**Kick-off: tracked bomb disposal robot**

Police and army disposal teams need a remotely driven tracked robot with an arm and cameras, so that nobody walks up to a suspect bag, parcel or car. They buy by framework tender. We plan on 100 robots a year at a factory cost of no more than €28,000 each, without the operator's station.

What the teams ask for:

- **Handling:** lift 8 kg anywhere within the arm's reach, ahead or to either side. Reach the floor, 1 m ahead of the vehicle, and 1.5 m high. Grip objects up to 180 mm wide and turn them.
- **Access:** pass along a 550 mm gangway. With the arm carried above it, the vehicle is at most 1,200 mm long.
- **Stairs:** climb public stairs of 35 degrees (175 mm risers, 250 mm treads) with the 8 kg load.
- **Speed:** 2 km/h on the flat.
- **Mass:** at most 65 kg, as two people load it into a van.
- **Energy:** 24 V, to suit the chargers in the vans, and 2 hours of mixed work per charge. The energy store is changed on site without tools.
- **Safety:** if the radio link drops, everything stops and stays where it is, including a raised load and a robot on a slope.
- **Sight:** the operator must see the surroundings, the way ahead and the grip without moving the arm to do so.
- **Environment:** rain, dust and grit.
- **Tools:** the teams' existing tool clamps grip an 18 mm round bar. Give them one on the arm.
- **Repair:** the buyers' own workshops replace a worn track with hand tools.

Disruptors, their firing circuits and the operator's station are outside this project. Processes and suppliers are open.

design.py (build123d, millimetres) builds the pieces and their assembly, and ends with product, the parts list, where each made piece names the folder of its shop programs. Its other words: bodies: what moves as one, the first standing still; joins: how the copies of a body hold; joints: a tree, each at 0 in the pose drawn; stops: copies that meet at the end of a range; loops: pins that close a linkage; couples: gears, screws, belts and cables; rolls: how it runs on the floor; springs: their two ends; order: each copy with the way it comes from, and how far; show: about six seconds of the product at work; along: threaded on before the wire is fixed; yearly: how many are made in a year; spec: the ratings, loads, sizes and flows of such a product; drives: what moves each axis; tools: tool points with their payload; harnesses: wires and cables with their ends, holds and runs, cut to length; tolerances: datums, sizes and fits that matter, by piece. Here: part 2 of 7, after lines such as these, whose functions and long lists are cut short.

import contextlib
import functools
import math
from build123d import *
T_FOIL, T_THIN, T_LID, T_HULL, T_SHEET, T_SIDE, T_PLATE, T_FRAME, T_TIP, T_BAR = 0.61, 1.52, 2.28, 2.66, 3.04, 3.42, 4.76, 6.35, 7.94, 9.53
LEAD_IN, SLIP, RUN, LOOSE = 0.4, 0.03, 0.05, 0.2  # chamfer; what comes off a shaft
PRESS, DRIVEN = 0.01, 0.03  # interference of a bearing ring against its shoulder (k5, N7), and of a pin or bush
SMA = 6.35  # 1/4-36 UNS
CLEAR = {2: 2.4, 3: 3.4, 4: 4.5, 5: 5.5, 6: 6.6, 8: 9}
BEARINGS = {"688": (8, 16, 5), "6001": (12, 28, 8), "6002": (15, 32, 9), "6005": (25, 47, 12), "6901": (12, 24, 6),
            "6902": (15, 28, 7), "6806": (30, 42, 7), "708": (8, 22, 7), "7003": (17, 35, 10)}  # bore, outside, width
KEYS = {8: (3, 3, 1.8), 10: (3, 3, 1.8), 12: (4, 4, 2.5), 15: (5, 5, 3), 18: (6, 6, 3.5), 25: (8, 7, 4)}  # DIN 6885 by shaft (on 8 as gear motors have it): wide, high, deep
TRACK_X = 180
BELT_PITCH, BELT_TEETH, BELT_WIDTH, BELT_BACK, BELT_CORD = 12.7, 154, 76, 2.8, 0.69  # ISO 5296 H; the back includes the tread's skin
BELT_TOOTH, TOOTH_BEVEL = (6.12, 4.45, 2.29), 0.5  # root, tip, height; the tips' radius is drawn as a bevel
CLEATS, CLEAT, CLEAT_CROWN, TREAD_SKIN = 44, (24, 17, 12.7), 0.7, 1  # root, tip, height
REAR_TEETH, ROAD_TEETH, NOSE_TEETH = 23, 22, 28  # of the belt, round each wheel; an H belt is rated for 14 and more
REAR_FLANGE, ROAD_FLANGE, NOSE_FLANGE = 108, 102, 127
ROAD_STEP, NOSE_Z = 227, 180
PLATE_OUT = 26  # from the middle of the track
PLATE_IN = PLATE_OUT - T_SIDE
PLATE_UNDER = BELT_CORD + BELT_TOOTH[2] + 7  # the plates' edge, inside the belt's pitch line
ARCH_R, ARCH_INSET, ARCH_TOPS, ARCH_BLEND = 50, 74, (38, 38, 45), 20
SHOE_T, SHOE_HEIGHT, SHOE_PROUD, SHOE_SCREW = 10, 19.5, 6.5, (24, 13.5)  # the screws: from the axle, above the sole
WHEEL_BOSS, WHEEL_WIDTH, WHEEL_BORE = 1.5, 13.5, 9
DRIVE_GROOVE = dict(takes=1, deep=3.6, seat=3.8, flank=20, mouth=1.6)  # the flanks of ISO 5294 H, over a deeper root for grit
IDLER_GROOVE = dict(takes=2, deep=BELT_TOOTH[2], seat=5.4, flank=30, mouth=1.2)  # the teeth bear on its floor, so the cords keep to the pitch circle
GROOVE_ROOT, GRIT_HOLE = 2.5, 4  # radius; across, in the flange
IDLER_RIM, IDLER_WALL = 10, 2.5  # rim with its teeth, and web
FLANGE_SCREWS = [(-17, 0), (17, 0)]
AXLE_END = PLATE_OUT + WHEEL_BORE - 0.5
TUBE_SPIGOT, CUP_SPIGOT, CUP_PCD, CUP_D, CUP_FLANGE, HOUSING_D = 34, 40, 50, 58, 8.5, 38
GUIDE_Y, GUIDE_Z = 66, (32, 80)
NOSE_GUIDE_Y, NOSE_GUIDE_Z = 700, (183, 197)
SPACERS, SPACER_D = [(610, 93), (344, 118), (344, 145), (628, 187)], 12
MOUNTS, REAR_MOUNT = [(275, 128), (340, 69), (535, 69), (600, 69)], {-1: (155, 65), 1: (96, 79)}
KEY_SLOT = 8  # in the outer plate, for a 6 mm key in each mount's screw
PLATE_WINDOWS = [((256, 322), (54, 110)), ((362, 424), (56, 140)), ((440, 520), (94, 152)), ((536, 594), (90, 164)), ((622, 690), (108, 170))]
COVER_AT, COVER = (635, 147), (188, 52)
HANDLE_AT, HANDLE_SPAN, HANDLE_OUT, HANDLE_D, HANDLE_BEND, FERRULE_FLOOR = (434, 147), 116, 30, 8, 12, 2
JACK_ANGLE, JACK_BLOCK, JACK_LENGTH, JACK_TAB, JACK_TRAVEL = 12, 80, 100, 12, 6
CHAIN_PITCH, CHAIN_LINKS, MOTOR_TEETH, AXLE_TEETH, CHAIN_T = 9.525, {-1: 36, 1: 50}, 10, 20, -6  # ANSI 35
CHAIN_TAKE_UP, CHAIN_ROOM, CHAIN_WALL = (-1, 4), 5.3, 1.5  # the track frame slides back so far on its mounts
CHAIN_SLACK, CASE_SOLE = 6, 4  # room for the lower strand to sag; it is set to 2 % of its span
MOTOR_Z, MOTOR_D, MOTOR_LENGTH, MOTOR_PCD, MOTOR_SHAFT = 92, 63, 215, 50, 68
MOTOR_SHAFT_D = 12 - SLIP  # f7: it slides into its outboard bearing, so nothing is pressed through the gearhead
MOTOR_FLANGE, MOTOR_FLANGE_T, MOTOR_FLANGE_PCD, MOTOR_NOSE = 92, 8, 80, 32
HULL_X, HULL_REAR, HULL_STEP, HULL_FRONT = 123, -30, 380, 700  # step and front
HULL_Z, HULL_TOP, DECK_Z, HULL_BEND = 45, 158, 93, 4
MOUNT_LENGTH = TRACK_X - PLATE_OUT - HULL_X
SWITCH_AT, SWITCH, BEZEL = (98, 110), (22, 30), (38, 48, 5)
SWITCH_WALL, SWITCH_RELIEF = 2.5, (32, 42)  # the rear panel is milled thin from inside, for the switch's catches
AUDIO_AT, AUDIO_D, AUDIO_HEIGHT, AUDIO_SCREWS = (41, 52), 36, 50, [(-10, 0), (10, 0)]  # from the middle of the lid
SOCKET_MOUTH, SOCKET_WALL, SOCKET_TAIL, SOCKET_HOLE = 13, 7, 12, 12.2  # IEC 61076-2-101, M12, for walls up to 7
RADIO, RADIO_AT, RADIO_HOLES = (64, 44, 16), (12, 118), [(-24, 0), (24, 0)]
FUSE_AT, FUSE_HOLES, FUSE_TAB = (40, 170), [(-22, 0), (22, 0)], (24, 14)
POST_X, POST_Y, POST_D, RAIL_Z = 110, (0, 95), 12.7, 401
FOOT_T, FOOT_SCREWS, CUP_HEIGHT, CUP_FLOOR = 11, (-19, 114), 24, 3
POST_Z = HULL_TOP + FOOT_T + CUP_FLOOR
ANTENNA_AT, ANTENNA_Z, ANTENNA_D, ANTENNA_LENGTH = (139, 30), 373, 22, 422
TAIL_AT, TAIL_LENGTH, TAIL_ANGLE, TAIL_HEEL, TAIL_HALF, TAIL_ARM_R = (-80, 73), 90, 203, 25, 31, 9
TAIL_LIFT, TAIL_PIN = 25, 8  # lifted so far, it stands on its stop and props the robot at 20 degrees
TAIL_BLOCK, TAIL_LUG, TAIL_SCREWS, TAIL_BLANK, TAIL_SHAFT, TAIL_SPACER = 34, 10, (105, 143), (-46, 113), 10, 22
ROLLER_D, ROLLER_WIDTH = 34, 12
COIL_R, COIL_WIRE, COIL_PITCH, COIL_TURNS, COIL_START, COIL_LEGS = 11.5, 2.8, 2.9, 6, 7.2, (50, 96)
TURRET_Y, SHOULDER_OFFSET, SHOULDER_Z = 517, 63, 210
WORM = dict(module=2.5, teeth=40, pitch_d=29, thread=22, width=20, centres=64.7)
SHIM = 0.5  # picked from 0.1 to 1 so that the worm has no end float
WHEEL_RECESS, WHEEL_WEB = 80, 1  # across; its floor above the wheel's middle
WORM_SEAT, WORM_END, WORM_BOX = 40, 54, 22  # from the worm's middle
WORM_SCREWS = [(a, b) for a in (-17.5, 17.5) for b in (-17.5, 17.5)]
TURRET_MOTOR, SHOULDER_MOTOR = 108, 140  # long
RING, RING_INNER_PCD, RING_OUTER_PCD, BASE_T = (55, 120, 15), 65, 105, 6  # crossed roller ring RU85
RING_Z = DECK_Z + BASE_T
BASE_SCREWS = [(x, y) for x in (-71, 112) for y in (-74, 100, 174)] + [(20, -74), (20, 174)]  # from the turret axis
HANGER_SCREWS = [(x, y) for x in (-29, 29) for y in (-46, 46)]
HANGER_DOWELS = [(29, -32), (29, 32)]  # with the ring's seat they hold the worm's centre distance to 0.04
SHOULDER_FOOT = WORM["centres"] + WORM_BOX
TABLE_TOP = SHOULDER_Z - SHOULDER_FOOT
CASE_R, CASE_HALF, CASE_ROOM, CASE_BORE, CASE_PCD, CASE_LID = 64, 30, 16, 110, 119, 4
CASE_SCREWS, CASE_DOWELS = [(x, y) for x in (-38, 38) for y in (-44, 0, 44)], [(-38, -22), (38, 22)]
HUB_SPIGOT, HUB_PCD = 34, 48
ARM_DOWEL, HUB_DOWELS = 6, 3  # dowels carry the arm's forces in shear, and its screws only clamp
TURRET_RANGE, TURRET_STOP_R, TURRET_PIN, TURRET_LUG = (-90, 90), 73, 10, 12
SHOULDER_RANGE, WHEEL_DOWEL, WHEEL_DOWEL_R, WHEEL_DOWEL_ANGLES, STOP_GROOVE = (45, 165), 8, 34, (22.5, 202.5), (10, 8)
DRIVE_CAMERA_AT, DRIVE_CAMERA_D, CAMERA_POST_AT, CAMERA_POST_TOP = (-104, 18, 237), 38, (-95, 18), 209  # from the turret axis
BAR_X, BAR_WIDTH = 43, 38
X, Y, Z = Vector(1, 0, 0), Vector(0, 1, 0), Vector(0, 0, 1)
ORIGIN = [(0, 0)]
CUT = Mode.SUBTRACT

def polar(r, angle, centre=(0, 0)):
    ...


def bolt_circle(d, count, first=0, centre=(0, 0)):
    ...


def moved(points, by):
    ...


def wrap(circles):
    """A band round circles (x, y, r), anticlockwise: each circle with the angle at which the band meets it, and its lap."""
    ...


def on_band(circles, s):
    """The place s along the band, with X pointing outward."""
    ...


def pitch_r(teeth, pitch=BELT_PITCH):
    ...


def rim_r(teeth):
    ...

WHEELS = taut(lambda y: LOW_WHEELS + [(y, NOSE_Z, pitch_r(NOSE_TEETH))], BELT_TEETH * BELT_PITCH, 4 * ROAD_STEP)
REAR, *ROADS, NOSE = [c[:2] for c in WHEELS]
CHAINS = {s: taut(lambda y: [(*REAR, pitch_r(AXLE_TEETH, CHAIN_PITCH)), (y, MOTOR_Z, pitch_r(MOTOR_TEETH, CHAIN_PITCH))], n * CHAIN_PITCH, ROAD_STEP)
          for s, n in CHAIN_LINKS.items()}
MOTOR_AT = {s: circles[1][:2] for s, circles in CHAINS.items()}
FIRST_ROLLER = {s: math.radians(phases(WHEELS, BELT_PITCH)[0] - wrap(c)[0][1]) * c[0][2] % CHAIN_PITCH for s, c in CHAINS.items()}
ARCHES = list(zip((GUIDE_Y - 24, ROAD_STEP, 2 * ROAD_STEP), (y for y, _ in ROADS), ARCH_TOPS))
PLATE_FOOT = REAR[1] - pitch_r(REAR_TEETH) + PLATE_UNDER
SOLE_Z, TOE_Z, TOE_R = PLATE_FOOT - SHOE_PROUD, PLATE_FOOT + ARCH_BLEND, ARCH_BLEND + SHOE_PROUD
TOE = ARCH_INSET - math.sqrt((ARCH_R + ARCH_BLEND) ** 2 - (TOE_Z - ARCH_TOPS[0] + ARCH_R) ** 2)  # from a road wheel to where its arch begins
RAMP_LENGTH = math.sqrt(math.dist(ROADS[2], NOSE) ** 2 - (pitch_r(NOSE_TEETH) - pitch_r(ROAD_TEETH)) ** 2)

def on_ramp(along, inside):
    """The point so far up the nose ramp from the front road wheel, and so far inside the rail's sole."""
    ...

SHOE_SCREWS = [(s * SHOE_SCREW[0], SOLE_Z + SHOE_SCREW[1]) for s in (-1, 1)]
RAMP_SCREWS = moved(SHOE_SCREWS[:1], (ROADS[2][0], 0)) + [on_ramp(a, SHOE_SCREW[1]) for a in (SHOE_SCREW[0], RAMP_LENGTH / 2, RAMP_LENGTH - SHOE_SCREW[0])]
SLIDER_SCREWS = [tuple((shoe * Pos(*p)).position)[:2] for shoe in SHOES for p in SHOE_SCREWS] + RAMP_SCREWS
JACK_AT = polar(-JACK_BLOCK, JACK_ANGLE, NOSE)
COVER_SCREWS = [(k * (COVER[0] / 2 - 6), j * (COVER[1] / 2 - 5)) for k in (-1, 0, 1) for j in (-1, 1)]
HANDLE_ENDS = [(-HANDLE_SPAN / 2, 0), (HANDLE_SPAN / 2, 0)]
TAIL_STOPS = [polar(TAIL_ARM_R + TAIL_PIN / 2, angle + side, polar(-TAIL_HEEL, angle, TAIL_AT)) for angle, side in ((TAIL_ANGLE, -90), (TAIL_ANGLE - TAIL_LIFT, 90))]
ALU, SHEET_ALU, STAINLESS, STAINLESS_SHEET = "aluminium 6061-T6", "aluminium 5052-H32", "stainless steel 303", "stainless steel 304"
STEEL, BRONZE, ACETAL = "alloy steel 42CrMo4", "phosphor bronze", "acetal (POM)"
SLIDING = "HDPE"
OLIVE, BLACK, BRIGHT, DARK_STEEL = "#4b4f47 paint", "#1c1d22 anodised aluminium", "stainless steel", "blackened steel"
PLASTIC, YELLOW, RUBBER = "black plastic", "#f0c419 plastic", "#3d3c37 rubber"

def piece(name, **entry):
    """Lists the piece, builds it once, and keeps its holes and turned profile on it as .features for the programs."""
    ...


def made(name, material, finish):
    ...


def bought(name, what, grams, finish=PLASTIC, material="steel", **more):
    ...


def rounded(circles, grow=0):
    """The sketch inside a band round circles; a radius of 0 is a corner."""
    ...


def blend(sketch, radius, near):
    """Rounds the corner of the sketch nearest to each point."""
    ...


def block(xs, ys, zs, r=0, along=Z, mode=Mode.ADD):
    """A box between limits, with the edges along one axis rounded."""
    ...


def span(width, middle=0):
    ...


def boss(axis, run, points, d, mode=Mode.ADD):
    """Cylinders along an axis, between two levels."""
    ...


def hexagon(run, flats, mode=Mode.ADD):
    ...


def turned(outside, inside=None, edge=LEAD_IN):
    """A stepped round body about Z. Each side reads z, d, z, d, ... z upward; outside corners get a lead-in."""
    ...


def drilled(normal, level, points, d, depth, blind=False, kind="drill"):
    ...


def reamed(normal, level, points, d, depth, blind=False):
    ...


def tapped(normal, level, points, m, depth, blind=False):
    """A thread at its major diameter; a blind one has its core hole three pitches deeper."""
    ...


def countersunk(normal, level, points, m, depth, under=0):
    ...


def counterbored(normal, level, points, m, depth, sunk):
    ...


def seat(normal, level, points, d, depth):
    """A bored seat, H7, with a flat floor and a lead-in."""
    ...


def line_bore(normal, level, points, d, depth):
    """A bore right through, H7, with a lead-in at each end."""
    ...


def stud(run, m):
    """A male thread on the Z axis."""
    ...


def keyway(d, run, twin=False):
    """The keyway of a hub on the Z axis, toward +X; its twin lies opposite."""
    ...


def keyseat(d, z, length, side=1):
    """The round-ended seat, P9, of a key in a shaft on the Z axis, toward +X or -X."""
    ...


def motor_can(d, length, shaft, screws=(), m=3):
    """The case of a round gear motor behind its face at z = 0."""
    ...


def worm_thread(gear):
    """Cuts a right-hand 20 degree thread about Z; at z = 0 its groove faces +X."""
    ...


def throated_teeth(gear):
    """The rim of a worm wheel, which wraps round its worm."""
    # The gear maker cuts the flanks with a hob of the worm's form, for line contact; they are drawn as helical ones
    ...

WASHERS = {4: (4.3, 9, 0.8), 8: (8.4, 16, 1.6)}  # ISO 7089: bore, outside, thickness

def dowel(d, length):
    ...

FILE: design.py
@bought("Battery loop", "self-adhesive pull loop 20 x 48", 3, material="PA6")
def make_battery_loop():
    with BuildPart() as p:
        block(span(20), span(48), (0, 1), 3)
        block(span(12), span(36), (0, 9), 3, X)
        block(span(12), span(34), (1, 8), 2, X, CUT)
    return p.part


@bought("Breather", "membrane vent plug M12 x 1", 3, material="PA6")
def make_breather():  # evens the pressure in a sealed housing
    with BuildPart() as p:
        hexagon((0, 6), 17)
        stud((-7, 0), 12)
    return p.part


SWITCH_TABS = {"run": -10, "common": 0}


@bought("Main switch", "sealed snap-in rocker switch 24 V 30 A, cut-out 22 x 30, for panels 0.8 to 3", 30, "#585c4e plastic", "PA6")
def make_main_switch():
    with BuildPart() as p:
        block(span(SWITCH[0] + 3), span(SWITCH[1] + 3), (0, 1.5), 1.5)
        block(span(SWITCH[0] - LOOSE), span(SWITCH[1] - LOOSE), (-22, 0))
        block(span(8), span(SWITCH[1] + 1), (-SWITCH_WALL - 2, -SWITCH_WALL))  # catches
        with BuildSketch(Plane.YZ):
            Polygon((-13, 1.5), (13, 1.5), (13, 4.5), (0, 2.5), (-13, 2.5), align=None)
        extrude(amount=7.5, both=True)
        for y in SWITCH_TABS.values():
            block(span(6.3), span(0.8, y), (-28, -22))
    return p.part


@bought("Breaker", "self-resetting circuit breaker (fuse) 25 A 28 V, with 6.3 tabs", 35, material="PA6")
def make_breaker():
    with BuildPart() as p:
        block(span(54), span(20), (0, 8), 4)
        block(span(32), span(20), (8, 20), 2)
        block(span(2 * FUSE_TAB[0]), span(6.3), span(0.8, FUSE_TAB[1]))
        tapped(-Z, 0, FUSE_HOLES, 4, 8)
    return p.part


@bought("Radio", "digital video and data radio 12 V 6 W, 2.4 GHz", 85, "aluminium", "aluminium")
def make_radio():
    with BuildPart() as p:
        block(span(RADIO[0]), span(RADIO[1]), (0, RADIO[2]), 3)
        tapped(-Z, 0, RADIO_HOLES, 4, 7, blind=True)
    return p.part


@bought("Coax bulkhead", "SMA bulkhead coupler 50 ohm", 6, "brass", "brass")
def make_coax_bulkhead():
    with BuildPart() as p:
        turned((0, 10, 1.5, SMA, 8))
        stud((-10, 0), SMA)
    return p.part


@bought("Coax nut", "thin nut 1/4-36 for SMA", 0.5, "brass", "brass")
def make_coax_nut():
    with BuildPart() as p:
        hexagon((0, 2), 8)
        tapped(Z, 2, ORIGIN, SMA, 2)
    return p.part


@bought("Antenna", "glass-fibre rod antenna 2.4 GHz 50 ohm, 22 x 420", 170, material="PA6-GF30")
def make_antenna():
    with BuildPart() as p:
        ribs = [step for z in (42, 46, 50) for step in (ANTENNA_D - 1, z, ANTENNA_D - 3, z + 1.5)]
        turned((0, 16, 6, 20, 20, 17, 24, *ribs, ANTENNA_D, ANTENNA_LENGTH), edge=1)
        stud((-T_BAR - 3, 0), 12)
    return p.part


@bought("Audio unit", "sealed speaker and microphone unit 12 V 3 W", 90, material="ABS")
def make_audio_unit():
    with BuildPart() as p:
        turned((0, AUDIO_D, AUDIO_HEIGHT), (0, 0, AUDIO_HEIGHT - 1, AUDIO_D - 6, AUDIO_HEIGHT))
        drilled(Z, AUDIO_HEIGHT - 1, bolt_circle(18, 8) + ORIGIN, 3, 1)
        tapped(-Z, 0, AUDIO_SCREWS, 4, 7, blind=True)
    return p.part


@bought("Socket", "sealed M12 panel socket, rear-mounted, wired before fitting", 14, "nickel", "brass")
def make_socket():
    with BuildPart() as p:
        turned((-SOCKET_TAIL, 10, -SOCKET_WALL - 3, 16, -SOCKET_WALL))
        stud((-SOCKET_WALL, SOCKET_MOUTH), 12)
    return p.part


@bought("Socket nut", "thin nut M12 x 1, 15 across flats", 2, "nickel", "brass")
def make_socket_nut():
    with BuildPart() as p:
        hexagon((0, 3), 15)
        tapped(Z, 3, ORIGIN, 12, 3)
    return p.part


PLUG_LENGTH, PLUG_THREAD, ELBOW_HEIGHT, ELBOW_REACH = 40, 9, 20, 32
PLUG_SEAT = SOCKET_MOUTH - PLUG_THREAD


def straight_plug():
    with BuildPart() as p:
        turned((0, 15, 11, 13.5, 28, 10, PLUG_LENGTH), edge=0.5)
        tapped(-Z, 0, ORIGIN, 12, PLUG_THREAD)
    return p.part


def angled_plug():
    with BuildPart() as p:
        turned((0, 15, ELBOW_HEIGHT + 8), edge=1.2)
        boss(X, (0, 20), [(0, ELBOW_HEIGHT)], 13)
        boss(X, (20, ELBOW_REACH), [(0, ELBOW_HEIGHT)], 10)
        tapped(-Z, 0, ORIGIN, 12, PLUG_THREAD)
    return p.part


@bought("Yellow plug", "M12 plug, straight, yellow", 14, YELLOW, "PA6")
def make_yellow_plug():
    return straight_plug()


@bought("Metal plug", "screened M12 plug, straight", 24, "nickel", "brass")
def make_metal_plug():
    return straight_plug()


@bought("Black plug", "M12 plug, straight, black", 14, material="PA6")
def make_black_plug():
    return straight_plug()


@bought("Metal angled plug", "screened M12 plug, angled", 28, "nickel", "brass")
def make_metal_angled_plug():
    return angled_plug()


@bought("Yellow angled plug", "M12 plug, angled, yellow", 16, YELLOW, "PA6")
def make_yellow_angled_plug():
    return angled_plug()


@bought("Black angled plug", "M12 plug, angled, black", 16, material="PA6")
def make_black_angled_plug():
    return angled_plug()


MOUNT_BRIDGE = 5


@bought("Tie mount", "adhesive cable tie mount 19 x 19", 1, material="PA6")
def make_tie_mount():
    with BuildPart() as p:
        block(span(19), span(19), (0, 1.5), 2)
        block(span(10), span(6), (1.5, MOUNT_BRIDGE))
        block(span(5), span(6), (1.5, 3.5), mode=CUT)
    return p.part


CLIP_BORE, CLIP_REACH, CLIP_STRIP = 4, 10, 1


@bought("Cable clip", "nylon P-clip for cable 4", 0.5, material="PA6")
def make_cable_clip():
    eye = (CLIP_REACH, CLIP_BORE / 2 + CLIP_STRIP)
    with BuildPart() as p:
        block((-4, CLIP_REACH), span(8), (0, 2 * CLIP_STRIP))
        boss(Y, span(8), [eye], CLIP_BORE + 2 * CLIP_STRIP - LOOSE)
        boss(Y, span(8), [eye], CLIP_BORE, CUT)
        drilled(Z, 2 * CLIP_STRIP, ORIGIN, CLEAR[3], 2 * CLIP_STRIP)
    return p.part


@piece("Clinch nut", bought="CLINCH M4")
def make_clinch_nut():
    with BuildPart() as p:
        turned((-0.9, 5.4, 0, 7.9, 2), (-0.9, 4, 2), 0)
    return p.part


@functools.cache
def make_standoff(length):
    with BuildPart() as p:
        turned((0, 4.2, length), (0, 3, length), 0)
    return p.part


@bought("Board spacer", "hexagon spacer M3 x 8", 1, "brass", "brass")
def make_board_spacer():
    with BuildPart() as p:
        hexagon((0, 8), 5)
        tapped(Z, 8, ORIGIN, 3, 8)
    return p.part


# ================================================================ tracks
def track_plate(s):
    """What the inner and the outer plate share; the wheels are on its side s."""
    with BuildSketch() as outline:
        add(rounded([WHEELS[0], WHEELS[3], WHEELS[4]], -PLATE_UNDER))
        for y0, y1, top in ARCHES:  # between the wheels the belt gives way to a step's edge
            add(rounded([(y, top - ARCH_R, ARCH_R) for y in (y0 + ARCH_INSET, y1 - ARCH_INSET)]), mode=CUT)
            blend(outline, ARCH_BLEND, [(y0 + TOE, PLATE_FOOT), (y1 - TOE, PLATE_FOOT)])
        with Locations(*ROADS):
            Circle(TUBE_SPIGOT / 2, mode=CUT)
        with Locations(REAR):
            Circle(CUP_SPIGOT / 2, mode=CUT)
        with Locations(NOSE):
            SlotCenterToCenter(2 * JACK_TRAVEL, TUBE_SPIGOT, rotation=JACK_ANGLE, mode=CUT)
        with Locations(JACK_AT):
            Rectangle(T_BAR + LOOSE, JACK_TAB + LOOSE, rotation=JACK_ANGLE, mode=CUT)
    extrude(outline.sketch, T_SIDE)
    drilled(Z, T_SIDE, SPACERS + [(GUIDE_Y, z) for z in GUIDE_Z], CLEAR[6], T_SIDE)
    countersunk(Z * s, T_SIDE * (s > 0), bolt_circle(CUP_PCD, 3, 0, REAR), 3, T_SIDE)  # the plate comes off its cup, and the bearing stays on the shaft
    tapped(Z, T_SIDE, [(NOSE_GUIDE_Y, z) for z in NOSE_GUIDE_Z], 3, T_SIDE)
    tapped(Z, T_SIDE, SLIDER_SCREWS, 4, T_SIDE)


def take_up_slots(points, d):
    """Slots that stay round these points of the hull while the track frame slides."""
    with BuildSketch(mode=Mode.PRIVATE) as slots:
        with Locations(*moved(points, (sum(CHAIN_TAKE_UP) / 2, 0))):
            SlotCenterToCenter(CHAIN_TAKE_UP[1] - CHAIN_TAKE_UP[0], d)
    return slots.sketch


def outer_plate(s):
    """A key reaches the mounts' screws through it, so the chain is set with the track on."""
    with BuildPart() as p:
        track_plate(s)
        block(span(COVER[0] - 64, COVER_AT[0]), span(COVER[1] - 20, COVER_AT[1]), (0, T_SIDE), 6, mode=CUT)  # way to the jack screw
        extrude(take_up_slots([*MOUNTS, REAR_MOUNT[s]], KEY_SLOT), T_SIDE, mode=CUT)
        tapped(Z, T_SIDE, moved(COVER_SCREWS, COVER_AT), 3, T_SIDE)
        drilled(Z, T_SIDE, moved(HANDLE_ENDS, HANDLE_AT), CLEAR[5], T_SIDE)
    return p.part


@made("Outer plate", SHEET_ALU, OLIVE)
def make_outer_plate():
    return outer_plate(-1)


@made("Right outer plate", SHEET_ALU, OLIVE)
def make_right_outer_plate():
    return outer_plate(1)


def inner_plate(s):
    """It slides on slots to tension the chain."""
    with BuildPart() as p:
        track_plate(-s)
        for ys, zs in PLATE_WINDOWS:
            block(ys, zs, (0, T_SIDE), 10, mode=CUT)
        for points, d in (([*MOUNTS, REAR_MOUNT[s]], CLEAR[8]), ([MOTOR_AT[s]], MOTOR_NOSE + 0.5)):
            extrude(take_up_slots(points, d), T_SIDE, mode=CUT)
    return p.part


@made("Inner plate", SHEET_ALU, OLIVE)
def make_inner_plate():
    return inner_plate(-1)


@made("Right inner plate", SHEET_ALU, OLIVE)
def make_right_inner_plate():
    return inner_plate(1)


@made("Belt shoe", SLIDING, PLASTIC)
def make_belt_shoe():  # lies on a track plate, at a road wheel or under the top run, and keeps the belt's teeth off the plate's edge
    with BuildPart() as p:
        with BuildSketch():
            add(rounded([(s * TOE, TOE_Z, TOE_R) for s in (-1, 1)]))
            with Locations((0, SOLE_Z + SHOE_HEIGHT)):
                Rectangle(ROAD_STEP, 2 * TOE_R, align=(Align.CENTER, Align.MIN), mode=CUT)
        extrude(amount=SHOE_T)
        drilled(Z, SHOE_T, SHOE_SCREWS, CLEAR[4], SHOE_T)
    return p.part


@made("Ramp rail", SLIDING, PLASTIC)
def make_ramp_rail():  # backs the belt from under the front road wheel up to the nose wheel
    (y, z), end = ROADS[2], on_ramp(RAMP_LENGTH - 2 * JACK_TRAVEL, TOE_R)
    with BuildPart() as p:
        with BuildSketch():
            add(rounded([(y - TOE, TOE_Z, TOE_R), (y, z, z - SOLE_Z), (*end, TOE_R)]))
            add(rounded([WHEELS[0], WHEELS[3], WHEELS[4]], SHOE_PROUD - PLATE_UNDER - SHOE_HEIGHT), mode=CUT)
        extrude(amount=SHOE_T)
        drilled(Z, SHOE_T, RAMP_SCREWS, CLEAR[4], SHOE_T)
    return p.part


@made("Side cover", SHEET_ALU, OLIVE)
def make_side_cover():
    with BuildPart() as p:
        block(span(COVER[0]), span(COVER[1]), (0, T_THIN), 3)
        drilled(Z, T_THIN, COVER_SCREWS, CLEAR[3], T_THIN)
    return p.part


@made("Handle", STAINLESS_SHEET, BRIGHT)
def make_handle():
    with BuildPart() as p:
        with BuildLine(Plane.XZ) as path:
            FilletPolyline(HANDLE_ENDS[0], *moved(HANDLE_ENDS, (0, HANDLE_OUT)), HANDLE_ENDS[1], radius=HANDLE_BEND)
        with BuildSketch():
            with Locations(HANDLE_ENDS[0]):
                Circle(HANDLE_D / 2)
        sweep(path=path.line)
        tapped(-Z, 0, HANDLE_ENDS, 5, 10, blind=True)
    return p.part

@made("Handle ferrule", STAINLESS, BRIGHT)
def make_handle_ferrule():
    with BuildPart() as p:
        turned((0, 12, 9), (0, CLEAR[5], FERRULE_FLOOR, HANDLE_D + LOOSE, 9))
    return p.part


def tie_rod(d, run, m=6, depth=14):
    """A round bar with a thread in each end."""
    turned((run[0], d, run[1]))
    end_threads(run, m, depth)


def end_threads(run, m=6, depth=14):
    tapped(Z, run[1], ORIGIN, m, depth, blind=True)
    tapped(-Z, run[0], ORIGIN, m, depth, blind=True)


@made("Plate spacer", ALU, "aluminium")
def make_plate_spacer():
    with BuildPart() as p:
        tie_rod(SPACER_D, span(2 * PLATE_IN), depth=15)
    return p.part


@made("Bearing tube", ALU, "aluminium")
def make_bearing_tube():
    _, outside, width = BEARINGS["6001"]
    with BuildPart() as p:
        turned((-PLATE_OUT, TUBE_SPIGOT - LOOSE, -PLATE_IN, HOUSING_D, PLATE_IN, TUBE_SPIGOT - LOOSE, PLATE_OUT),
               (-PLATE_OUT, outside - PRESS, width - PLATE_OUT, 25, PLATE_OUT - width, outside - PRESS, PLATE_OUT))
    return p.part


@made("Axle", STAINLESS, BRIGHT)
def make_axle():
    bore, _, width = BEARINGS["6001"]
    with BuildPart() as p:
        turned((-AXLE_END, bore - SLIP, -PLATE_OUT, bore + PRESS, width - PLATE_OUT, 15, PLATE_OUT - width, bore + PRESS, PLATE_OUT, bore - SLIP, AXLE_END))
        end_threads(span(2 * AXLE_END), 5, 10)
    return p.part


@made("Bearing cup", ALU, "aluminium")
def make_bearing_cup():
    _, outside, width = BEARINGS["6002"]
    with BuildPart() as p:
        turned((-CUP_FLANGE, CUP_D, 0, CUP_SPIGOT - LOOSE, T_SIDE), (-CUP_FLANGE, 28, T_SIDE - width, outside - PRESS, T_SIDE))
        tapped(-Z, -CUP_FLANGE, bolt_circle(CUP_PCD, 3), 3, CUP_FLANGE)
    return p.part


WHEEL_KEY, SPROCKET_KEY = (PLATE_OUT + 5, 10), (0, 16)  # middle, length


@made("Drive shaft", STAINLESS, BRIGHT)
def make_drive_shaft():
    bore, _, width = BEARINGS["6002"]
    with BuildPart() as p:
        turned((-AXLE_END - 1.5, bore - SLIP, -PLATE_OUT, bore + PRESS, width - PLATE_OUT, 18 - SLIP, PLATE_OUT - width, bore + PRESS, PLATE_OUT, bore - SLIP, AXLE_END + 1.5))
        end_threads(span(2 * AXLE_END + 3), 5, 11)
        for s in (-1, 1):
            keyseat(bore, s * WHEEL_KEY[0], WHEEL_KEY[1] + KEYS[bore][0] + LOOSE)
        keyseat(18, *SPROCKET_KEY)
    return p.part


def toothed_wheel(teeth, form, boss_d):
    """Half of a wheel, with grooves for the belt's teeth; its boss bears on the bearing's inner ring."""
    rim, count, aside = rim_r(teeth), teeth // form["takes"], 180 * (form["takes"] - 1) / teeth
    floor = rim - form["deep"]
    corner = Vector(floor, form["seat"] / 2).rotate(Axis.Z, aside)
    flank = [polar(along, aside + form["flank"], (corner.X, corner.Y)) for along in (-1, 2 * form["deep"])]
    with BuildSketch(mode=Mode.PRIVATE) as groove:
        Polygon(*[(x, -y) for x, y in flank], *flank[::-1], align=None)
        Circle(floor, mode=CUT)
        fillet(groove.vertices().group_by(Axis.X)[0], GROOVE_ROOT)
    with BuildSketch(Plane.XY.offset(WHEEL_BOSS)) as outline:
        Circle(rim)
        with PolarLocations(0, count):
            add(groove.sketch, mode=CUT)
        fillet(outline.vertices().sort_by_distance((0, 0, 0))[-2 * count:], form["mouth"])
    extrude(outline.sketch, WHEEL_WIDTH - WHEEL_BOSS)
    boss(Z, (0, WHEEL_BOSS), ORIGIN, boss_d)
    tapped(Z, WHEEL_WIDTH, FLANGE_SCREWS, 5, WHEEL_WIDTH - WHEEL_BOSS)


def idler_wheel(teeth):
    """It carries no torque, and has only every second tooth."""
    with BuildPart() as p:
        toothed_wheel(teeth, IDLER_GROOVE, 17)
        with BuildSketch():  # hollow toward the track plate, round a rib that carries hub and screws
            Circle(rim_r(teeth) - IDLER_RIM)
            add(rounded([c for screw in FLANGE_SCREWS for c in ((*screw, 5.5), (0, 0, 10.5))]), mode=CUT)
        extrude(amount=WHEEL_WIDTH - IDLER_WALL, mode=CUT)
        seat(-Z, 0, ORIGIN, BEARINGS["6001"][0], WHEEL_BORE)
        countersunk(Z, WHEEL_WIDTH, ORIGIN, 5, WHEEL_WIDTH - WHEEL_BORE)
    return p.part


@made("Road wheel", ALU, "aluminium")
def make_road_wheel():
    return idler_wheel(ROAD_TEETH)


@made("Nose wheel", ALU, "aluminium")
def make_nose_wheel():
    return idler_wheel(NOSE_TEETH)


SHAFT_CAP = (21, 3.2)


@made("Drive wheel", ALU, "aluminium")
def make_drive_wheel():
    with BuildPart() as p:
        toothed_wheel(REAR_TEETH, DRIVE_GROOVE, 23)
        boss(Z, (WHEEL_WIDTH - SHAFT_CAP[1], WHEEL_WIDTH), ORIGIN, SHAFT_CAP[0] + 1, CUT)
        reamed(-Z, 0, ORIGIN, 15, WHEEL_WIDTH - SHAFT_CAP[1])
        keyway(15, (0, WHEEL_WIDTH))
    return p.part


def end_cap(d, thick, m):
    with BuildPart() as p:
        turned((0, d, thick))
        countersunk(Z, thick, ORIGIN, m, thick)
    return p.part


@made("Shaft cap", STAINLESS, BRIGHT)
def make_shaft_cap():
    return end_cap(*SHAFT_CAP, 5)


def wheel_flange(d, teeth, form):
    with BuildPart() as p:
        boss(Z, (0, T_LID), ORIGIN, d)
        drilled(Z, T_LID, FLANGE_SCREWS, CLEAR[5], T_LID)
        drilled(Z, T_LID, bolt_circle(2 * rim_r(teeth) - GRIT_HOLE, teeth // form["takes"]), GRIT_HOLE, T_LID)  # grit leaves the grooves here
    return p.part


FLANGE_GREY = "#3b3d3c paint"


@made("Road flange", SHEET_ALU, FLANGE_GREY)
def make_road_flange():
    return wheel_flange(ROAD_FLANGE, ROAD_TEETH, IDLER_GROOVE)


@made("Nose flange", SHEET_ALU, FLANGE_GREY)
def make_nose_flange():
    return wheel_flange(NOSE_FLANGE, NOSE_TEETH, IDLER_GROOVE)


@made("Drive flange", SHEET_ALU, FLANGE_GREY)
def make_drive_flange():
    return wheel_flange(REAR_FLANGE, REAR_TEETH, DRIVE_GROOVE)


TREAD_SEAT = BELT_BACK - BELT_CORD - TREAD_SKIN


@bought("Track belt", "endless timing belt 770 H 300, 12.7 mm pitch, with aramid cords and nylon-faced teeth, back ground for a tread", 530, "black rubber", "rubber CR")
def make_track_belt():
    root, tip, high = BELT_TOOTH
    with BuildSketch() as tooth:
        Polygon((0.1, -root / 2), (0.1, root / 2), (-high, tip / 2), (-high, -tip / 2), align=None)
        chamfer(tooth.vertices().group_by(Axis.X)[0], TOOTH_BEVEL)
    with BuildPart() as p:
        with BuildSketch():
            add(rounded(WHEELS, TREAD_SEAT))
            add(rounded(WHEELS, -BELT_CORD), mode=CUT)
            with Locations(*[on_band(WHEELS, k * BELT_PITCH) * Pos(-BELT_CORD, 0) for k in range(BELT_TEETH)]):
                add(tooth.sketch)
        extrude(amount=BELT_WIDTH / 2, both=True)
    return p.part


@made("Track", "rubber NR", RUBBER)
def make_track():  # the tread, vulcanised onto the corded belt
    back = BELT_BACK - BELT_CORD
    with BuildPart() as cleat:
        root, tip, high = CLEAT
        with BuildSketch():
            edges = [(back + high - CLEAT_CROWN, s * tip / 2) for s in (-1, 1)]
            with BuildLine():
                Polyline(edges[1], (back - 2, root / 2), (back - 2, -root / 2), edges[0])
                ThreePointArc(edges[0], (back + high, 0), edges[1])
            make_face()
        extrude(amount=BELT_WIDTH / 2, both=True)
        block((-high, back + high), span(root), span(BELT_WIDTH), 10, Y, Mode.INTERSECT)
    with BuildPart() as p:
        extrude(rounded(WHEELS, back), BELT_WIDTH / 2, both=True)
        with Locations(*[on_band(WHEELS, (k + 0.5) * BELT_TEETH * BELT_PITCH / CLEATS) for k in range(CLEATS)]):
            add(cleat.part)
        extrude(rounded(WHEELS, TREAD_SEAT), BELT_WIDTH, both=True, mode=CUT)
    return p.part


def track_guide(blade, screws, m):
    """A blade beside the belt's edge, on a foot that stands on the track plate."""
    thick, half = 6, 9
    with BuildPart() as p:
        with BuildSketch():
            add(rounded([(0, screws[0], half - 1), (0, screws[1], half - 1)]))
        extrude(amount=WHEEL_WIDTH)
        block(span(2 * half), blade, (WHEEL_WIDTH, WHEEL_WIDTH + thick), half - 2)
        counterbored(Z, WHEEL_WIDTH + thick, [(0, z) for z in screws], m, WHEEL_WIDTH + thick, m)
    return p.part


@made("Rear guide", ALU, BLACK)
def make_rear_guide():
    return track_guide((12, 143), GUIDE_Z, 6)


@made("Nose guide", ALU, BLACK)
def make_nose_guide():
    return track_guide((174, 248), NOSE_GUIDE_Z, 3)


@made("Jack block", ALU, "aluminium")
def make_jack_block():
    with BuildPart() as p:
        block(span(2 * PLATE_IN - LOOSE), span(24), (0, T_BAR))
        block(span(2 * PLATE_OUT - 1), span(JACK_TAB), (0, T_BAR))
        tapped(Z, T_BAR, ORIGIN, 8, T_BAR)
    return p.part


@bought("Lock nut", "long nut DIN 6334 M8 x 24", 19, BRIGHT)
def make_lock_nut():  # it reaches back to the window behind the side cover
    with BuildPart() as p:
        hexagon((0, 24), 13)
        tapped(Z, 24, ORIGIN, 8, 24)
    return p.part


MOTOR_NOSE_END = MOUNT_LENGTH + 8


@made("Motor flange", ALU, BLACK)
def make_motor_flange():
    _, outside, width = BEARINGS["6901"]
    with BuildPart() as p:
        turned((0, MOTOR_FLANGE, MOTOR_FLANGE_T, MOTOR_NOSE, MOTOR_NOSE_END),
               (0, 26, 3, 18, MOTOR_NOSE_END - width - 7, 22, MOTOR_NOSE_END - width, outside - PRESS, MOTOR_NOSE_END))
        countersunk(Z, MOTOR_FLANGE_T, bolt_circle(MOTOR_PCD, 4), 5, MOTOR_FLANGE_T)
        countersunk(Z, MOTOR_FLANGE_T, bolt_circle(MOTOR_FLANGE_PCD, 4, 45), 4, MOTOR_FLANGE_T)
    return p.part


@bought("Lip seal", "shaft seal 12 x 22 x 6", 4, "black rubber", "rubber NBR")
def make_lip_seal():
    with BuildPart() as p:
        turned((0, 22, 6), (0, 18, 4, MOTOR_SHAFT_D, 6))
    return p.part


TRACK_MOTOR = "brushed gear motor 24 V 200 W, planetary 13:1, with spring brake and encoder"


@bought("Track motor", TRACK_MOTOR, 2500, "black paint")
def make_track_motor():
    with BuildPart() as p:
        motor_can(MOTOR_D, MOTOR_LENGTH, 12, bolt_circle(MOTOR_PCD, 4), 5)
        turned((0, 26 - SLIP, 2.5), (0, 13, 2.5))
    return p.part


@bought("Track motor shaft", TRACK_MOTOR, 80, "steel")
def make_track_motor_shaft():
    with BuildPart() as p:
        turned((-6, MOTOR_SHAFT_D, MOTOR_SHAFT))
        keyseat(12, TRACK_X - HULL_X, SPROCKET_KEY[1])
    return p.part


SPROCKET_HUB, SPROCKET_BORE, SPROCKET_SCREW = {AXLE_TEETH: 36, MOTOR_TEETH: 21}, {AXLE_TEETH: 18, MOTOR_TEETH: 12}, 11


def sprocket(teeth):
    r, hub, bore = pitch_r(teeth, CHAIN_PITCH), SPROCKET_HUB[teeth], SPROCKET_BORE[teeth]
    with BuildPart() as p:
        with BuildSketch():
            Circle(r + 2.4)
            with PolarLocations(0, teeth):
                add(rounded([(r, 0, 2.58), (r + 5, 0, 4.6)]), mode=CUT)
        extrude(amount=2.1, both=True)
        boss(Z, (2.1, 16), ORIGIN, hub)
        boss(Z, (-3, 16), ORIGIN, bore, CUT)
        keyway(bore, (-3, 16))
        tapped(-X, -hub / 2, [(0, SPROCKET_SCREW)], 5, (hub - bore) / 2 + 0.6)
    return p.part


@bought("Axle sprocket", "sprocket 35B20, bore 18 with keyway", 170, DARK_STEEL)
def make_axle_sprocket():
    return sprocket(AXLE_TEETH)


@bought("Motor sprocket", "sprocket 35B10, bore 12 with keyway", 42, DARK_STEEL)
def make_motor_sprocket():
    return sprocket(MOTOR_TEETH)


def chain(s):  # its links are drawn as two bands
    pins = [tuple(on_band(CHAINS[s], FIRST_ROLLER[s] + k * CHAIN_PITCH).position)[:2] for k in range(CHAIN_LINKS[s])]
    with BuildPart() as p:
        with BuildSketch(Plane.XY.offset(2.4), Plane.XY.offset(-5)):
            add(rounded(CHAINS[s], 3))
            add(rounded(CHAINS[s], -3), mode=CUT)
            with Locations(*pins):
                Circle(4.3)
        extrude(amount=2.6)
        boss(Z, span(11.6), pins, 5.08)
    return p.part


@bought("Short chain", "roller chain ANSI 35, 36 links", 115, DARK_STEEL)
def make_short_chain():
    return chain(-1)


@bought("Long chain", "roller chain ANSI 35, 50 links", 160, DARK_STEEL)
def make_long_chain():
    return chain(1)


def chain_case(s):
    """A cup between the track plates, which sits on the bearing cups and two spacers. Its keel is the belt's shoe behind the first arch."""
    axle, (y, z, r) = CHAINS[s]
    motor, half, skin = [(y + a, z, r) for a in CHAIN_TAKE_UP[::-1]], PLATE_IN - SLIP, CHAIN_ROOM + CHAIN_WALL
    below, strand = wrap(CHAINS[s])[1][1], math.dist(REAR, (y, z))
    belly = [(*polar(strand * k / 4, below + 90, polar(axle[2], below, REAR)), CHAIN_SLACK) for k in (1, 3)]
    outside, inside = [axle, (ARCHES[0][0] + TOE, TOE_Z, TOE_R - skin), *motor], [axle, *belly, *motor]
    well = WASHERS[8][1] + 1
    with BuildPart() as p:
        extrude(rounded(outside, skin), half, both=True)
        with BuildSketch(Plane.XY.offset(-s * CHAIN_WALL)):
            add(rounded(outside, skin - CASE_SOLE))  # the keel is hollow
            add(rounded(inside, skin), mode=CUT)
            with Locations((GUIDE_Y, GUIDE_Z[0])):
                Circle(SPACER_D / 2 + CASE_SOLE, mode=CUT)
            add(rounded(inside, CHAIN_ROOM))
            if s > 0:  # the rear mount's screw stands in a well
                add(take_up_slots([REAR_MOUNT[s]], well + 2 * CHAIN_WALL), mode=CUT)
        extrude(amount=half, both=True, mode=CUT)
        if s > 0:
            extrude(take_up_slots([REAR_MOUNT[s]], well), half, both=True, mode=CUT)
        boss(Z, span(2 * half), [REAR], CUP_D + LOOSE, CUT)
        boss(Z, span(2 * half), [(GUIDE_Y, z) for z in GUIDE_Z], SPACER_D + LOOSE, CUT)
    return p.part


@made("Short chain case", "PA12", PLASTIC)
def make_short_chain_case():
    return chain_case(-1)


@made("Long chain case", "PA12", PLASTIC)
def make_long_chain_case():
    return chain_case(1)


# ================================================================ rear frame and tail
@made("Frame foot", ALU, BLACK)
def make_frame_foot():
    with BuildPart() as p:
        block(span(20), (FOOT_SCREWS[0] - 8, FOOT_SCREWS[1] + 8), (0, FOOT_T), 3)
        countersunk(-Z, 0, [(0, y) for y in POST_Y], 6, FOOT_T)
        counterbored(Z, FOOT_T, [(0, y) for y in FOOT_SCREWS], 5, FOOT_T, 5)
    return p.part


@made("Post cup", ALU, "aluminium")
def make_post_cup():
    with BuildPart() as p:
        turned((0, 18, CUP_HEIGHT), (0, CLEAR[6], CUP_FLOOR, POST_D, CUP_HEIGHT))
    return p.part


@made("Frame post", ALU, BLACK)
def make_frame_post():
    with BuildPart() as p:
        boss(Z, (0, RAIL_Z - POST_Z), ORIGIN, POST_D - LOOSE)
        tapped(Z, RAIL_Z - POST_Z, ORIGIN, 5, 10, blind=True)
        tapped(-Z, 0, ORIGIN, 6, 14, blind=True)
    return p.part


@made("Top rail", ALU, BLACK)
def make_top_rail():
    rail, rung = 14, 58
    with BuildPart() as p:
        for y in POST_Y:
            block(span(2 * POST_X + rail), span(rail, y), (0, T_BAR), 2)
        for x in (-rung, rung):
            block(span(rail, x), POST_Y, (0, T_BAR))
        countersunk(Z, T_BAR, [(x, y) for x in (-POST_X, POST_X) for y in POST_Y], 5, T_BAR)
    return p.part


@made("Antenna bracket", ALU, BLACK)
def make_antenna_bracket():
    antenna = (ANTENNA_AT[0] - POST_X, ANTENNA_AT[1])
    with BuildPart() as p:
        with BuildSketch():
            add(rounded([(0, POST_Y[0], 13), (*antenna, 14), (0, POST_Y[1] + 4, 13)]))
        extrude(amount=T_BAR)
        drilled(Z, T_BAR, [(0, y) for y in POST_Y], POST_D, T_BAR)
        tapped(Z, T_BAR, [antenna], 12, T_BAR)
        tapped(-X, -13, [(POST_Y[1], T_BAR / 2)], 5, 9)
    return p.part


@bought("Clamp knob", "knurled knob screw M5 x 10, 28 across", 9, material="PA6")
def make_clamp_knob():
    with BuildPart() as p:
        turned((0, 12, 3, 28, 13), (0, 0, 11, 16, 13), 1.5)
        boss(Z, (3, 13), bolt_circle(30, 12), 4, CUT)
        stud((-10, 0), 5)
    return p.part


TAIL_FACE = TAIL_AT[0] + COIL_R + COIL_WIRE / 2 - 0.3  # the springs' legs press on it


@made("Tail bracket", ALU, BLACK)
def make_tail_bracket():
    with BuildPart() as p:
        block((TAIL_FACE, HULL_REAR), (TAIL_AT[1] - 13, HULL_TOP + 2), span(TAIL_BLOCK))
        chin = (*TAIL_STOPS[1], 7)
        with BuildSketch():
            add(rounded([chin, (HULL_REAR, TAIL_AT[1] - 13, 0), (TAIL_FACE, TAIL_AT[1], 0)]))
        extrude(amount=TAIL_BLOCK / 2, both=True)
        with BuildSketch() as lug:
            add(rounded([(*TAIL_AT, 13), chin, (TAIL_FACE, TAIL_AT[1], 13)]))
            with Locations((TAIL_FACE + 10, TAIL_AT[1] + 10)):
                Rectangle(20, 20)
            blend(lug, 4, [(TAIL_FACE, TAIL_AT[1] + 13)])
        extrude(lug.sketch, TAIL_LUG / 2, both=True)
        for run in ((TAIL_LUG / 2, TAIL_BLOCK), (-TAIL_BLOCK, -TAIL_LUG / 2)):
            boss(Z, run, [TAIL_AT], 2 * COIL_R + COIL_WIRE + 2, CUT)  # room for the coils
        reamed(Z, TAIL_LUG / 2, [TAIL_AT], TAIL_SHAFT, TAIL_LUG)
        reamed(Z, TAIL_BLOCK / 2, TAIL_STOPS, TAIL_PIN - DRIVEN, TAIL_BLOCK)
        counterbored(-X, TAIL_FACE, [(z, 0) for z in TAIL_SCREWS], 6, HULL_REAR - TAIL_FACE, 4)
        tapped(-Z, -TAIL_BLOCK / 2, [TAIL_BLANK], 4, 8, blind=True)
    return p.part


@bought("Tail stop pin", "hardened dowel pin ISO 8734 8 x 70", 27, "steel")
def make_tail_stop_pin():
    return dowel(TAIL_PIN, 70)


@made("Tail shaft", STEEL, DARK_STEEL)
def make_tail_shaft():
    with BuildPart() as p:
        tie_rod(TAIL_SHAFT - RUN, span(2 * TAIL_HALF))
    return p.part


def sleeve(d, bore, length):
    with BuildPart() as p:
        turned((0, d, length), (0, bore, length))
    return p.part


@made("Spring arbor", ACETAL, PLASTIC)
def make_spring_arbor():
    return sleeve(18, TAIL_SHAFT, TAIL_HALF - TAIL_LUG / 2 - LOOSE)


@made("Tail arm", SHEET_ALU, BLACK)
def make_tail_arm():
    with BuildPart() as p:
        with BuildSketch():
            add(rounded([(-TAIL_HEEL - 2, 0, TAIL_ARM_R), (TAIL_LENGTH, 0, TAIL_ARM_R)]))
        extrude(amount=T_PLATE)
        drilled(Z, T_PLATE, [(0, 0), (TAIL_LENGTH, 0)], 6.2, T_PLATE)
    return p.part


@made("Tail spacer", ALU, BLACK)
def make_tail_spacer():
    with BuildPart() as p:
        tie_rod(TAIL_SPACER, span(2 * TAIL_HALF))
    return p.part


@made("Tail roller", ACETAL, "#77766c plastic")
def make_tail_roller():
    with BuildPart() as p:
        turned((0, ROLLER_D, ROLLER_WIDTH), (0, 10, ROLLER_WIDTH), 1.5)
    return p.part


@made("Roller bush", STAINLESS, BRIGHT)
def make_roller_bush():
    with BuildPart() as p:
        turned((0, 9.9, ROLLER_WIDTH + 0.4, 16, ROLLER_WIDTH + 2), (0, 6.2, ROLLER_WIDTH + 2))
    return p.part


def spring_path(hand):
    """Leg, coils and leg of a tail spring; the long leg is drawn 0.3 into the spacer that it presses down."""
    lean = math.degrees(math.asin((COIL_R + TAIL_SPACER / 2 + COIL_WIRE / 2 - 0.3) / TAIL_LENGTH))
    turns = COIL_TURNS + (270 - TAIL_ANGLE + lean) / 360
    coil = Edge.make_helix(COIL_PITCH, turns * COIL_PITCH, COIL_R, lefthand=True)
    coil = coil if hand > 0 else coil.mirror(Plane.XY)
    return Wire([Edge.make_line(coil @ 0 - coil % 0 * COIL_LEGS[0], coil @ 0), coil, Edge.make_line(coil @ 1, coil @ 1 + coil % 1 * COIL_LEGS[1])])


def tail_spring(hand):
    path = spring_path(hand)
    with BuildPart() as p:
        with BuildSketch(Plane(path @ 0, z_dir=path % 0)):
            Circle(COIL_WIRE / 2)
        sweep(path=path)
    return p.part


@bought("Left tail spring", "torsion spring 2.8 x 26, 6 coils, right-hand, wound up 70 degrees as fitted", 33, BRIGHT, "stainless spring steel 301")
def make_left_tail_spring():
    return tail_spring(-1)


@bought("Right tail spring", "torsion spring 2.8 x 26, 6 coils, left-hand, wound up 70 degrees as fitted", 33, BRIGHT, "stainless spring steel 301")
def make_right_tail_spring():
    return tail_spring(1)


# ================================================================ turret and shoulder
@bought("Worm", "worm shaft of a matched set 40:1, module 2.5, 16MnCr5, case-hardened and ground, motor bore 10", 355, "steel")
def make_worm():
    bore, _, width = BEARINGS["7003"]
    end, tip = WORM_SEAT + width, WORM["pitch_d"] + 2 * WORM["module"]
    with BuildPart() as p:
        turned((-end, bore + PRESS, -WORM_SEAT, 22, -WORM["thread"], tip, WORM["thread"], 22, WORM_SEAT, bore + PRESS, end))
        reamed(Z, end, ORIGIN, 10, 20, blind=True)
        keyway(10, (end - 15, end))
        worm_thread(WORM)
    return p.part


WHEEL_DOWELS = [polar(WHEEL_DOWEL_R, angle) for angle in WHEEL_DOWEL_ANGLES]
WHEEL_SLOT = WHEEL_DOWEL + 1, WHEEL_DOWEL + 2 * RUN  # radial: the flanks take the torque, and the dowels' distance is free


@bought("Worm wheel", "throated worm wheel of a matched set 40:1, module 2.5, spun-cast CuSn12Ni, bored, drilled and slotted to order", 730, "bronze", BRONZE)
def make_worm_wheel():
    web = WHEEL_WEB + WORM["width"] / 2
    with BuildPart() as p:
        throated_teeth(WORM)
        boss(Z, span(WORM["width"]), ORIGIN, RING[0], CUT)
        boss(Z, (WHEEL_WEB, WORM["width"] / 2), ORIGIN, WHEEL_RECESS, CUT)
        drilled(Z, WHEEL_WEB, bolt_circle(RING_INNER_PCD, 8), CLEAR[5], web)
        with BuildSketch(Plane.XY.offset(WHEEL_WEB)):
            for at, angle in zip(WHEEL_DOWELS, WHEEL_DOWEL_ANGLES):
                with Locations(at):
                    SlotOverall(*WHEEL_SLOT, rotation=angle)
        extrude(amount=-web, mode=CUT)
    return p.part


@bought("Worm shim", "shim ring DIN 988 25 x 35 x 0.5", 2, "steel")
def make_worm_shim():
    return sleeve(BEARINGS["7003"][1] - LOOSE, 25, SHIM)


@made("Worm cap", ALU, OLIVE)
def make_worm_cap():
    with BuildPart() as p:
        block(span(43), span(43), (0, 5), 4)
        boss(Z, (SHIM - 4, 0), ORIGIN, BEARINGS["7003"][1] - LOOSE)
        boss(Z, (-4, -2), ORIGIN, 30, CUT)
        drilled(Z, 5, WORM_SCREWS, CLEAR[4], 5)
    return p.part


def worm_motor(length):
    """A gear motor whose pilot ring holds the worm's bearing."""
    with BuildPart() as p:
        motor_can(40, length, 10)
        block(span(43), span(43), (-5, 0), 4)
        turned((0, BEARINGS["7003"][1] - SLIP, 4), (0, 30, 4), 0)
        boss(Z, (-3, 0), ORIGIN, 10.1, CUT)
        boss(Z, (-6, SLIP - 3), ORIGIN, 14.1, CUT)
        drilled(Z, 0, WORM_SCREWS, CLEAR[4], 5)
    return p.part


def keyed_shaft(steps=(-6, 14, -3, 10, 19), key_run=(6, 18)):
    wide, high, deep = KEYS[steps[-2]]
    with BuildPart() as p:
        turned(steps)
        block((0, steps[-2] / 2 + high - deep), span(wide), key_run, 1.4, X)
    return p.part


TURRET_DRIVE = "brushed gear motor 24 V 30 W, planetary 30:1, with multi-turn absolute encoder (SSI)"
SHOULDER_DRIVE = "sealed brushed gear motor 24 V 80 W, planetary 130:1, with multi-turn absolute encoder (SSI)"


@bought("Turret motor", TURRET_DRIVE, 480, "black paint")
def make_turret_motor():
    return worm_motor(TURRET_MOTOR)


@bought("Turret motor shaft", TURRET_DRIVE, 16, "steel")
def make_turret_motor_shaft():
    return keyed_shaft()


@bought("Shoulder motor", SHOULDER_DRIVE, 760, "black paint")
def make_shoulder_motor():
    return worm_motor(SHOULDER_MOTOR)


@bought("Shoulder motor shaft", SHOULDER_DRIVE, 16, "steel")
def make_shoulder_motor_shaft():
    return keyed_shaft()


SLEWING_RING = "sealed crossed roller bearing RU85, 55 x 120 x 15"


@bought("Slewing outer ring", SLEWING_RING, 620, "steel")
def make_slewing_outer_ring():
    with BuildPart() as p:
        turned((0, RING[1], RING[2]), (0, 85.1, RING[2]))
        counterbored(Z, RING[2], bolt_circle(RING_OUTER_PCD, 8, 22.5), 5, RING[2], 5)
    return p.part


@bought("Slewing inner ring", SLEWING_RING, 380, "steel")
def make_slewing_inner_ring():
    with BuildPart() as p:
        turned((0, 85, RING[2]), (0, RING[0], RING[2]))
        tapped(Z, RING[2], bolt_circle(RING_INNER_PCD, 8), 5, RING[2])
    return p.part


@made("Turret base", ALU, OLIVE)
def make_turret_base():
    xs, ys = zip(*BASE_SCREWS)
    beyond = 2 * math.degrees(math.asin((TURRET_PIN + TURRET_LUG) / 4 / TURRET_STOP_R))
    with BuildPart() as p:
        block((min(xs) - 9, max(xs) + 9), (min(ys) - 9, max(ys) + 9), (0, BASE_T), 9)
        with BuildSketch(Plane.XY.offset(BASE_T)):  # the ring's rim, with the two lugs that stop the turret
            Circle(RING[1] / 2 + 5)
            for angle in (90 + TURRET_RANGE[0] - beyond, 90 + TURRET_RANGE[1] + beyond):
                add(rounded([(*polar(r, angle), TURRET_LUG / 2) for r in (RING[1] / 2, TURRET_STOP_R)]))
        extrude(amount=4)
        boss(Z, (BASE_T, BASE_T + 4), ORIGIN, RING[1] + SLIP, CUT)
        boss(Z, (BASE_T, BASE_T + 4), moved(HANGER_SCREWS[:2], (WORM["centres"], 0)), 24, CUT)
        boss(Z, (0, BASE_T), ORIGIN, 90, CUT)
        drilled(Z, BASE_T, BASE_SCREWS, CLEAR[6], BASE_T)
        tapped(Z, BASE_T, bolt_circle(RING_OUTER_PCD, 8, 22.5), 5, BASE_T)
        tapped(Z, BASE_T, moved(HANGER_SCREWS, (WORM["centres"], 0)), 5, BASE_T)
        reamed(Z, BASE_T, moved(HANGER_DOWELS, (WORM["centres"], 0)), 5 - DRIVEN, BASE_T)
    return p.part


def worm_bore(axis, middle):
    """The worm's bore through a housing, with the threads for its motor and its cap."""
    line_bore(axis, WORM_END, [middle], BEARINGS["7003"][1], 2 * WORM_END)
    for s in (-1, 1):
        tapped(axis * s, s * WORM_END, moved(WORM_SCREWS, middle), 4, 9, blind=True)


HANGER_T = 10.5
HANGER_WINDOW, HANGER_WINDOW_R = 70, 10  # for the wheel; its ends meet the worm's bore square

@made("Worm hanger", ALU, "aluminium")
def make_worm_hanger():
    with BuildPart() as p:
        block(span(2 * WORM_BOX), span(2 * WORM_END), span(2 * WORM_BOX))
        block(span(72), span(2 * WORM_END), (WORM_BOX - HANGER_T, WORM_BOX))
        block(span(CASE_BORE, -WORM["centres"]), span(HANGER_WINDOW), (-WORM_BOX, WORM_BOX - HANGER_T), HANGER_WINDOW_R, mode=CUT)
        boss(Z, span(2 * WORM_BOX), [(-WORM["centres"], 0)], 82, CUT)
        boss(Z, (WORM_BOX - 1.5, WORM_BOX), [polar(RING_OUTER_PCD / 2, s * 22.5, (-WORM["centres"], 0)) for s in (-1, 1)], 11, CUT)  # clears the ring's screws
        worm_bore(Y, (0, 0))
        drilled(Z, WORM_BOX, HANGER_SCREWS, CLEAR[5], HANGER_T)
        reamed(Z, WORM_BOX, HANGER_DOWELS, 5, HANGER_T)
    return p.part


TURRET_SPACER = BASE_T + WORM_BOX - WORM["width"] / 2


@made("Turret spacer", ALU, "aluminium")
def make_turret_spacer():
    with BuildPart() as p:
        turned((-4, RING[0] - SLIP, 0, 76, TURRET_SPACER, RING[0] - SLIP, TURRET_SPACER + 4), (-4, 46, TURRET_SPACER + 4))
        drilled(Z, TURRET_SPACER, bolt_circle(RING_INNER_PCD, 8), CLEAR[5], TURRET_SPACER)
    return p.part


TABLE_T = TABLE_TOP - RING_Z - RING[2]


@made("Turret table", ALU, OLIVE)
def make_turret_table():
    front, relief = SHOULDER_OFFSET + WORM_END - 6, 0.6
    with BuildPart() as p:
        with BuildSketch(Plane.XY.offset(relief)):
            add(rounded([(0, 0, 66), (41, front, 6), (-41, front, 6), (*CAMERA_POST_AT, 14)]))
        extrude(amount=TABLE_T - relief)
        boss(Z, (0, relief), ORIGIN, 76)
        boss(Z, (-3, 0), ORIGIN, RING[0] - RUN)
        countersunk(Z, TABLE_T, bolt_circle(RING_INNER_PCD, 8), 5, TABLE_T)
        reamed(-Z, relief, [(0, TURRET_STOP_R)], TURRET_PIN - DRIVEN, TABLE_T - relief)
        tapped(-Z, relief, moved(CASE_SCREWS, (0, SHOULDER_OFFSET)), 6, TABLE_T - relief)
        reamed(-Z, relief, moved(CASE_DOWELS, (0, SHOULDER_OFFSET)), 5 - DRIVEN, TABLE_T - relief)
        countersunk(-Z, relief, [CAMERA_POST_AT], 6, TABLE_T - relief)
    return p.part


@piece("Case dowel", bought="ISO2338 5x16")
def make_case_dowel():
    return dowel(5, 16)


@bought("Turret stop pin", "hardened dowel pin ISO 8734 10 x 24", 15, "steel")
def make_turret_stop_pin():
    return dowel(TURRET_PIN, 24)


@bought("Wheel dowel", "hardened dowel pin ISO 8734 8 x 24", 9, "steel")
def make_wheel_dowel():  # carries the shoulder's torque; its end runs in a groove of the case as the stop
    return dowel(WHEEL_DOWEL, 24)


@made("Shoulder case", ALU, OLIVE)
def make_shoulder_case():
    lid, (wide, deep) = CASE_HALF - CASE_LID, STOP_GROOVE
    play = math.degrees((wide - WHEEL_DOWEL) / 2 / WHEEL_DOWEL_R)
    with BuildPart() as p:
        with BuildSketch(Plane.XY.offset(-CASE_HALF)) as outline:
            Circle(CASE_R)
            Rectangle(2 * WORM_END, SHOULDER_FOOT, align=(Align.CENTER, Align.MAX))
            blend(outline, 10, [(s * WORM_END, -CASE_R / 2) for s in (-1, 1)])
        extrude(amount=CASE_HALF + lid)
        block(span(2 * WORM_END), (-SHOULDER_FOOT, 12 - SHOULDER_FOOT), span(92))
        boss(Z, (-CASE_ROOM, lid), ORIGIN, CASE_BORE, CUT)
        seat(Z, -CASE_ROOM, ORIGIN, *BEARINGS["6005"][1:])
        boss(Z, (-CASE_HALF, 0), ORIGIN, 41, CUT)
        with BuildSketch(Plane.XY.offset(-CASE_ROOM)):  # the grooves' ends stop the shoulder
            for angle in WHEEL_DOWEL_ANGLES:
                path = [polar(WHEEL_DOWEL_R, angle + a) for a in (SHOULDER_RANGE[0] + play, sum(SHOULDER_RANGE) / 2, SHOULDER_RANGE[1] - play)]
                SlotArc(Edge.make_three_point_arc(*path), wide)
        extrude(amount=-deep, mode=CUT)
        worm_bore(X, (-WORM["centres"], 0))
        tapped(Z, lid, bolt_circle(CASE_PCD, 6), 4, 8, blind=True)
        drilled(-Y, -SHOULDER_FOOT, [q[::-1] for q in CASE_SCREWS], CLEAR[6], 12)
        reamed(-Y, -SHOULDER_FOOT, [q[::-1] for q in CASE_DOWELS], 5 + SLIP, 12)  # a slip fit, so that any case goes on any table's dowels
    return p.part


@made("Shoulder lid", ALU, OLIVE)
def make_shoulder_lid():
    _, outside, width = BEARINGS["6005"]
    with BuildPart() as p:
        turned((CASE_ROOM + 2, CASE_BORE - 0.1, CASE_HALF - CASE_LID, 2 * CASE_R, CASE_HALF), (CASE_ROOM + 2, outside, CASE_ROOM + width, 41, CASE_HALF))
        drilled(Z, CASE_HALF, bolt_circle(CASE_PCD, 6), CLEAR[4], CASE_LID)
    return p.part


HUB_RUN = (CASE_ROOM + BEARINGS["6005"][2], BAR_X + T_BAR)
HUB_KEY = (41.2, 22)  # middle, length


@made("Shoulder shaft", STEEL, DARK_STEEL)
def make_shoulder_shaft():  # in one piece with the worm wheel's flange
    half, end = WORM["width"] / 2, HUB_RUN[1] - 0.5
    with BuildPart() as p:
        turned((-end, 25, -CASE_ROOM, 32, 1 - CASE_ROOM, 82, -half, RING[0] - SLIP, WHEEL_WEB, 32, CASE_ROOM, 25, end))
        end_threads((-end, end))
        tapped(-Z, 1 - CASE_ROOM, bolt_circle(RING_INNER_PCD, 8), 5, CASE_ROOM - 1 - half)
        reamed(-Z, 1 - CASE_ROOM, WHEEL_DOWELS, WHEEL_DOWEL - DRIVEN, CASE_ROOM - 1 - half)
        for s in (-1, 1):
            for side in (-1, 1):
                keyseat(25, s * HUB_KEY[0], HUB_KEY[1] + KEYS[25][0] + LOOSE, side)
    return p.part


@made("Arm hub", STEEL, DARK_STEEL)
def make_arm_hub():
    with BuildPart() as p:
        turned((HUB_RUN[0], 36, CASE_HALF + 3, 62, BAR_X, HUB_SPIGOT + 2 - LOOSE, HUB_RUN[1]), (HUB_RUN[0], 25 + SLIP, HUB_RUN[1]))
        tapped(Z, BAR_X, bolt_circle(HUB_PCD, 6, 30), 6, BAR_X - CASE_HALF - 3)
        reamed(Z, BAR_X, bolt_circle(HUB_PCD, HUB_DOWELS), ARM_DOWEL - DRIVEN, BAR_X - CASE_HALF - 3)
        keyway(25, HUB_RUN, twin=True)
    return p.part


@made("Shoulder cap", ALU, OLIVE)
def make_shoulder_cap():
    return end_cap(35, 5, 6)


@made("Camera post", ALU, BLACK)
def make_camera_post():
    with BuildPart() as p:
        tie_rod(18, (0, CAMERA_POST_TOP - TABLE_TOP))
    return p.part


BRIDGE_R, BRIDGE_BOSS, BRIDGE_Z, BRIDGE_TIE = 14, 19, (168, 204), 26
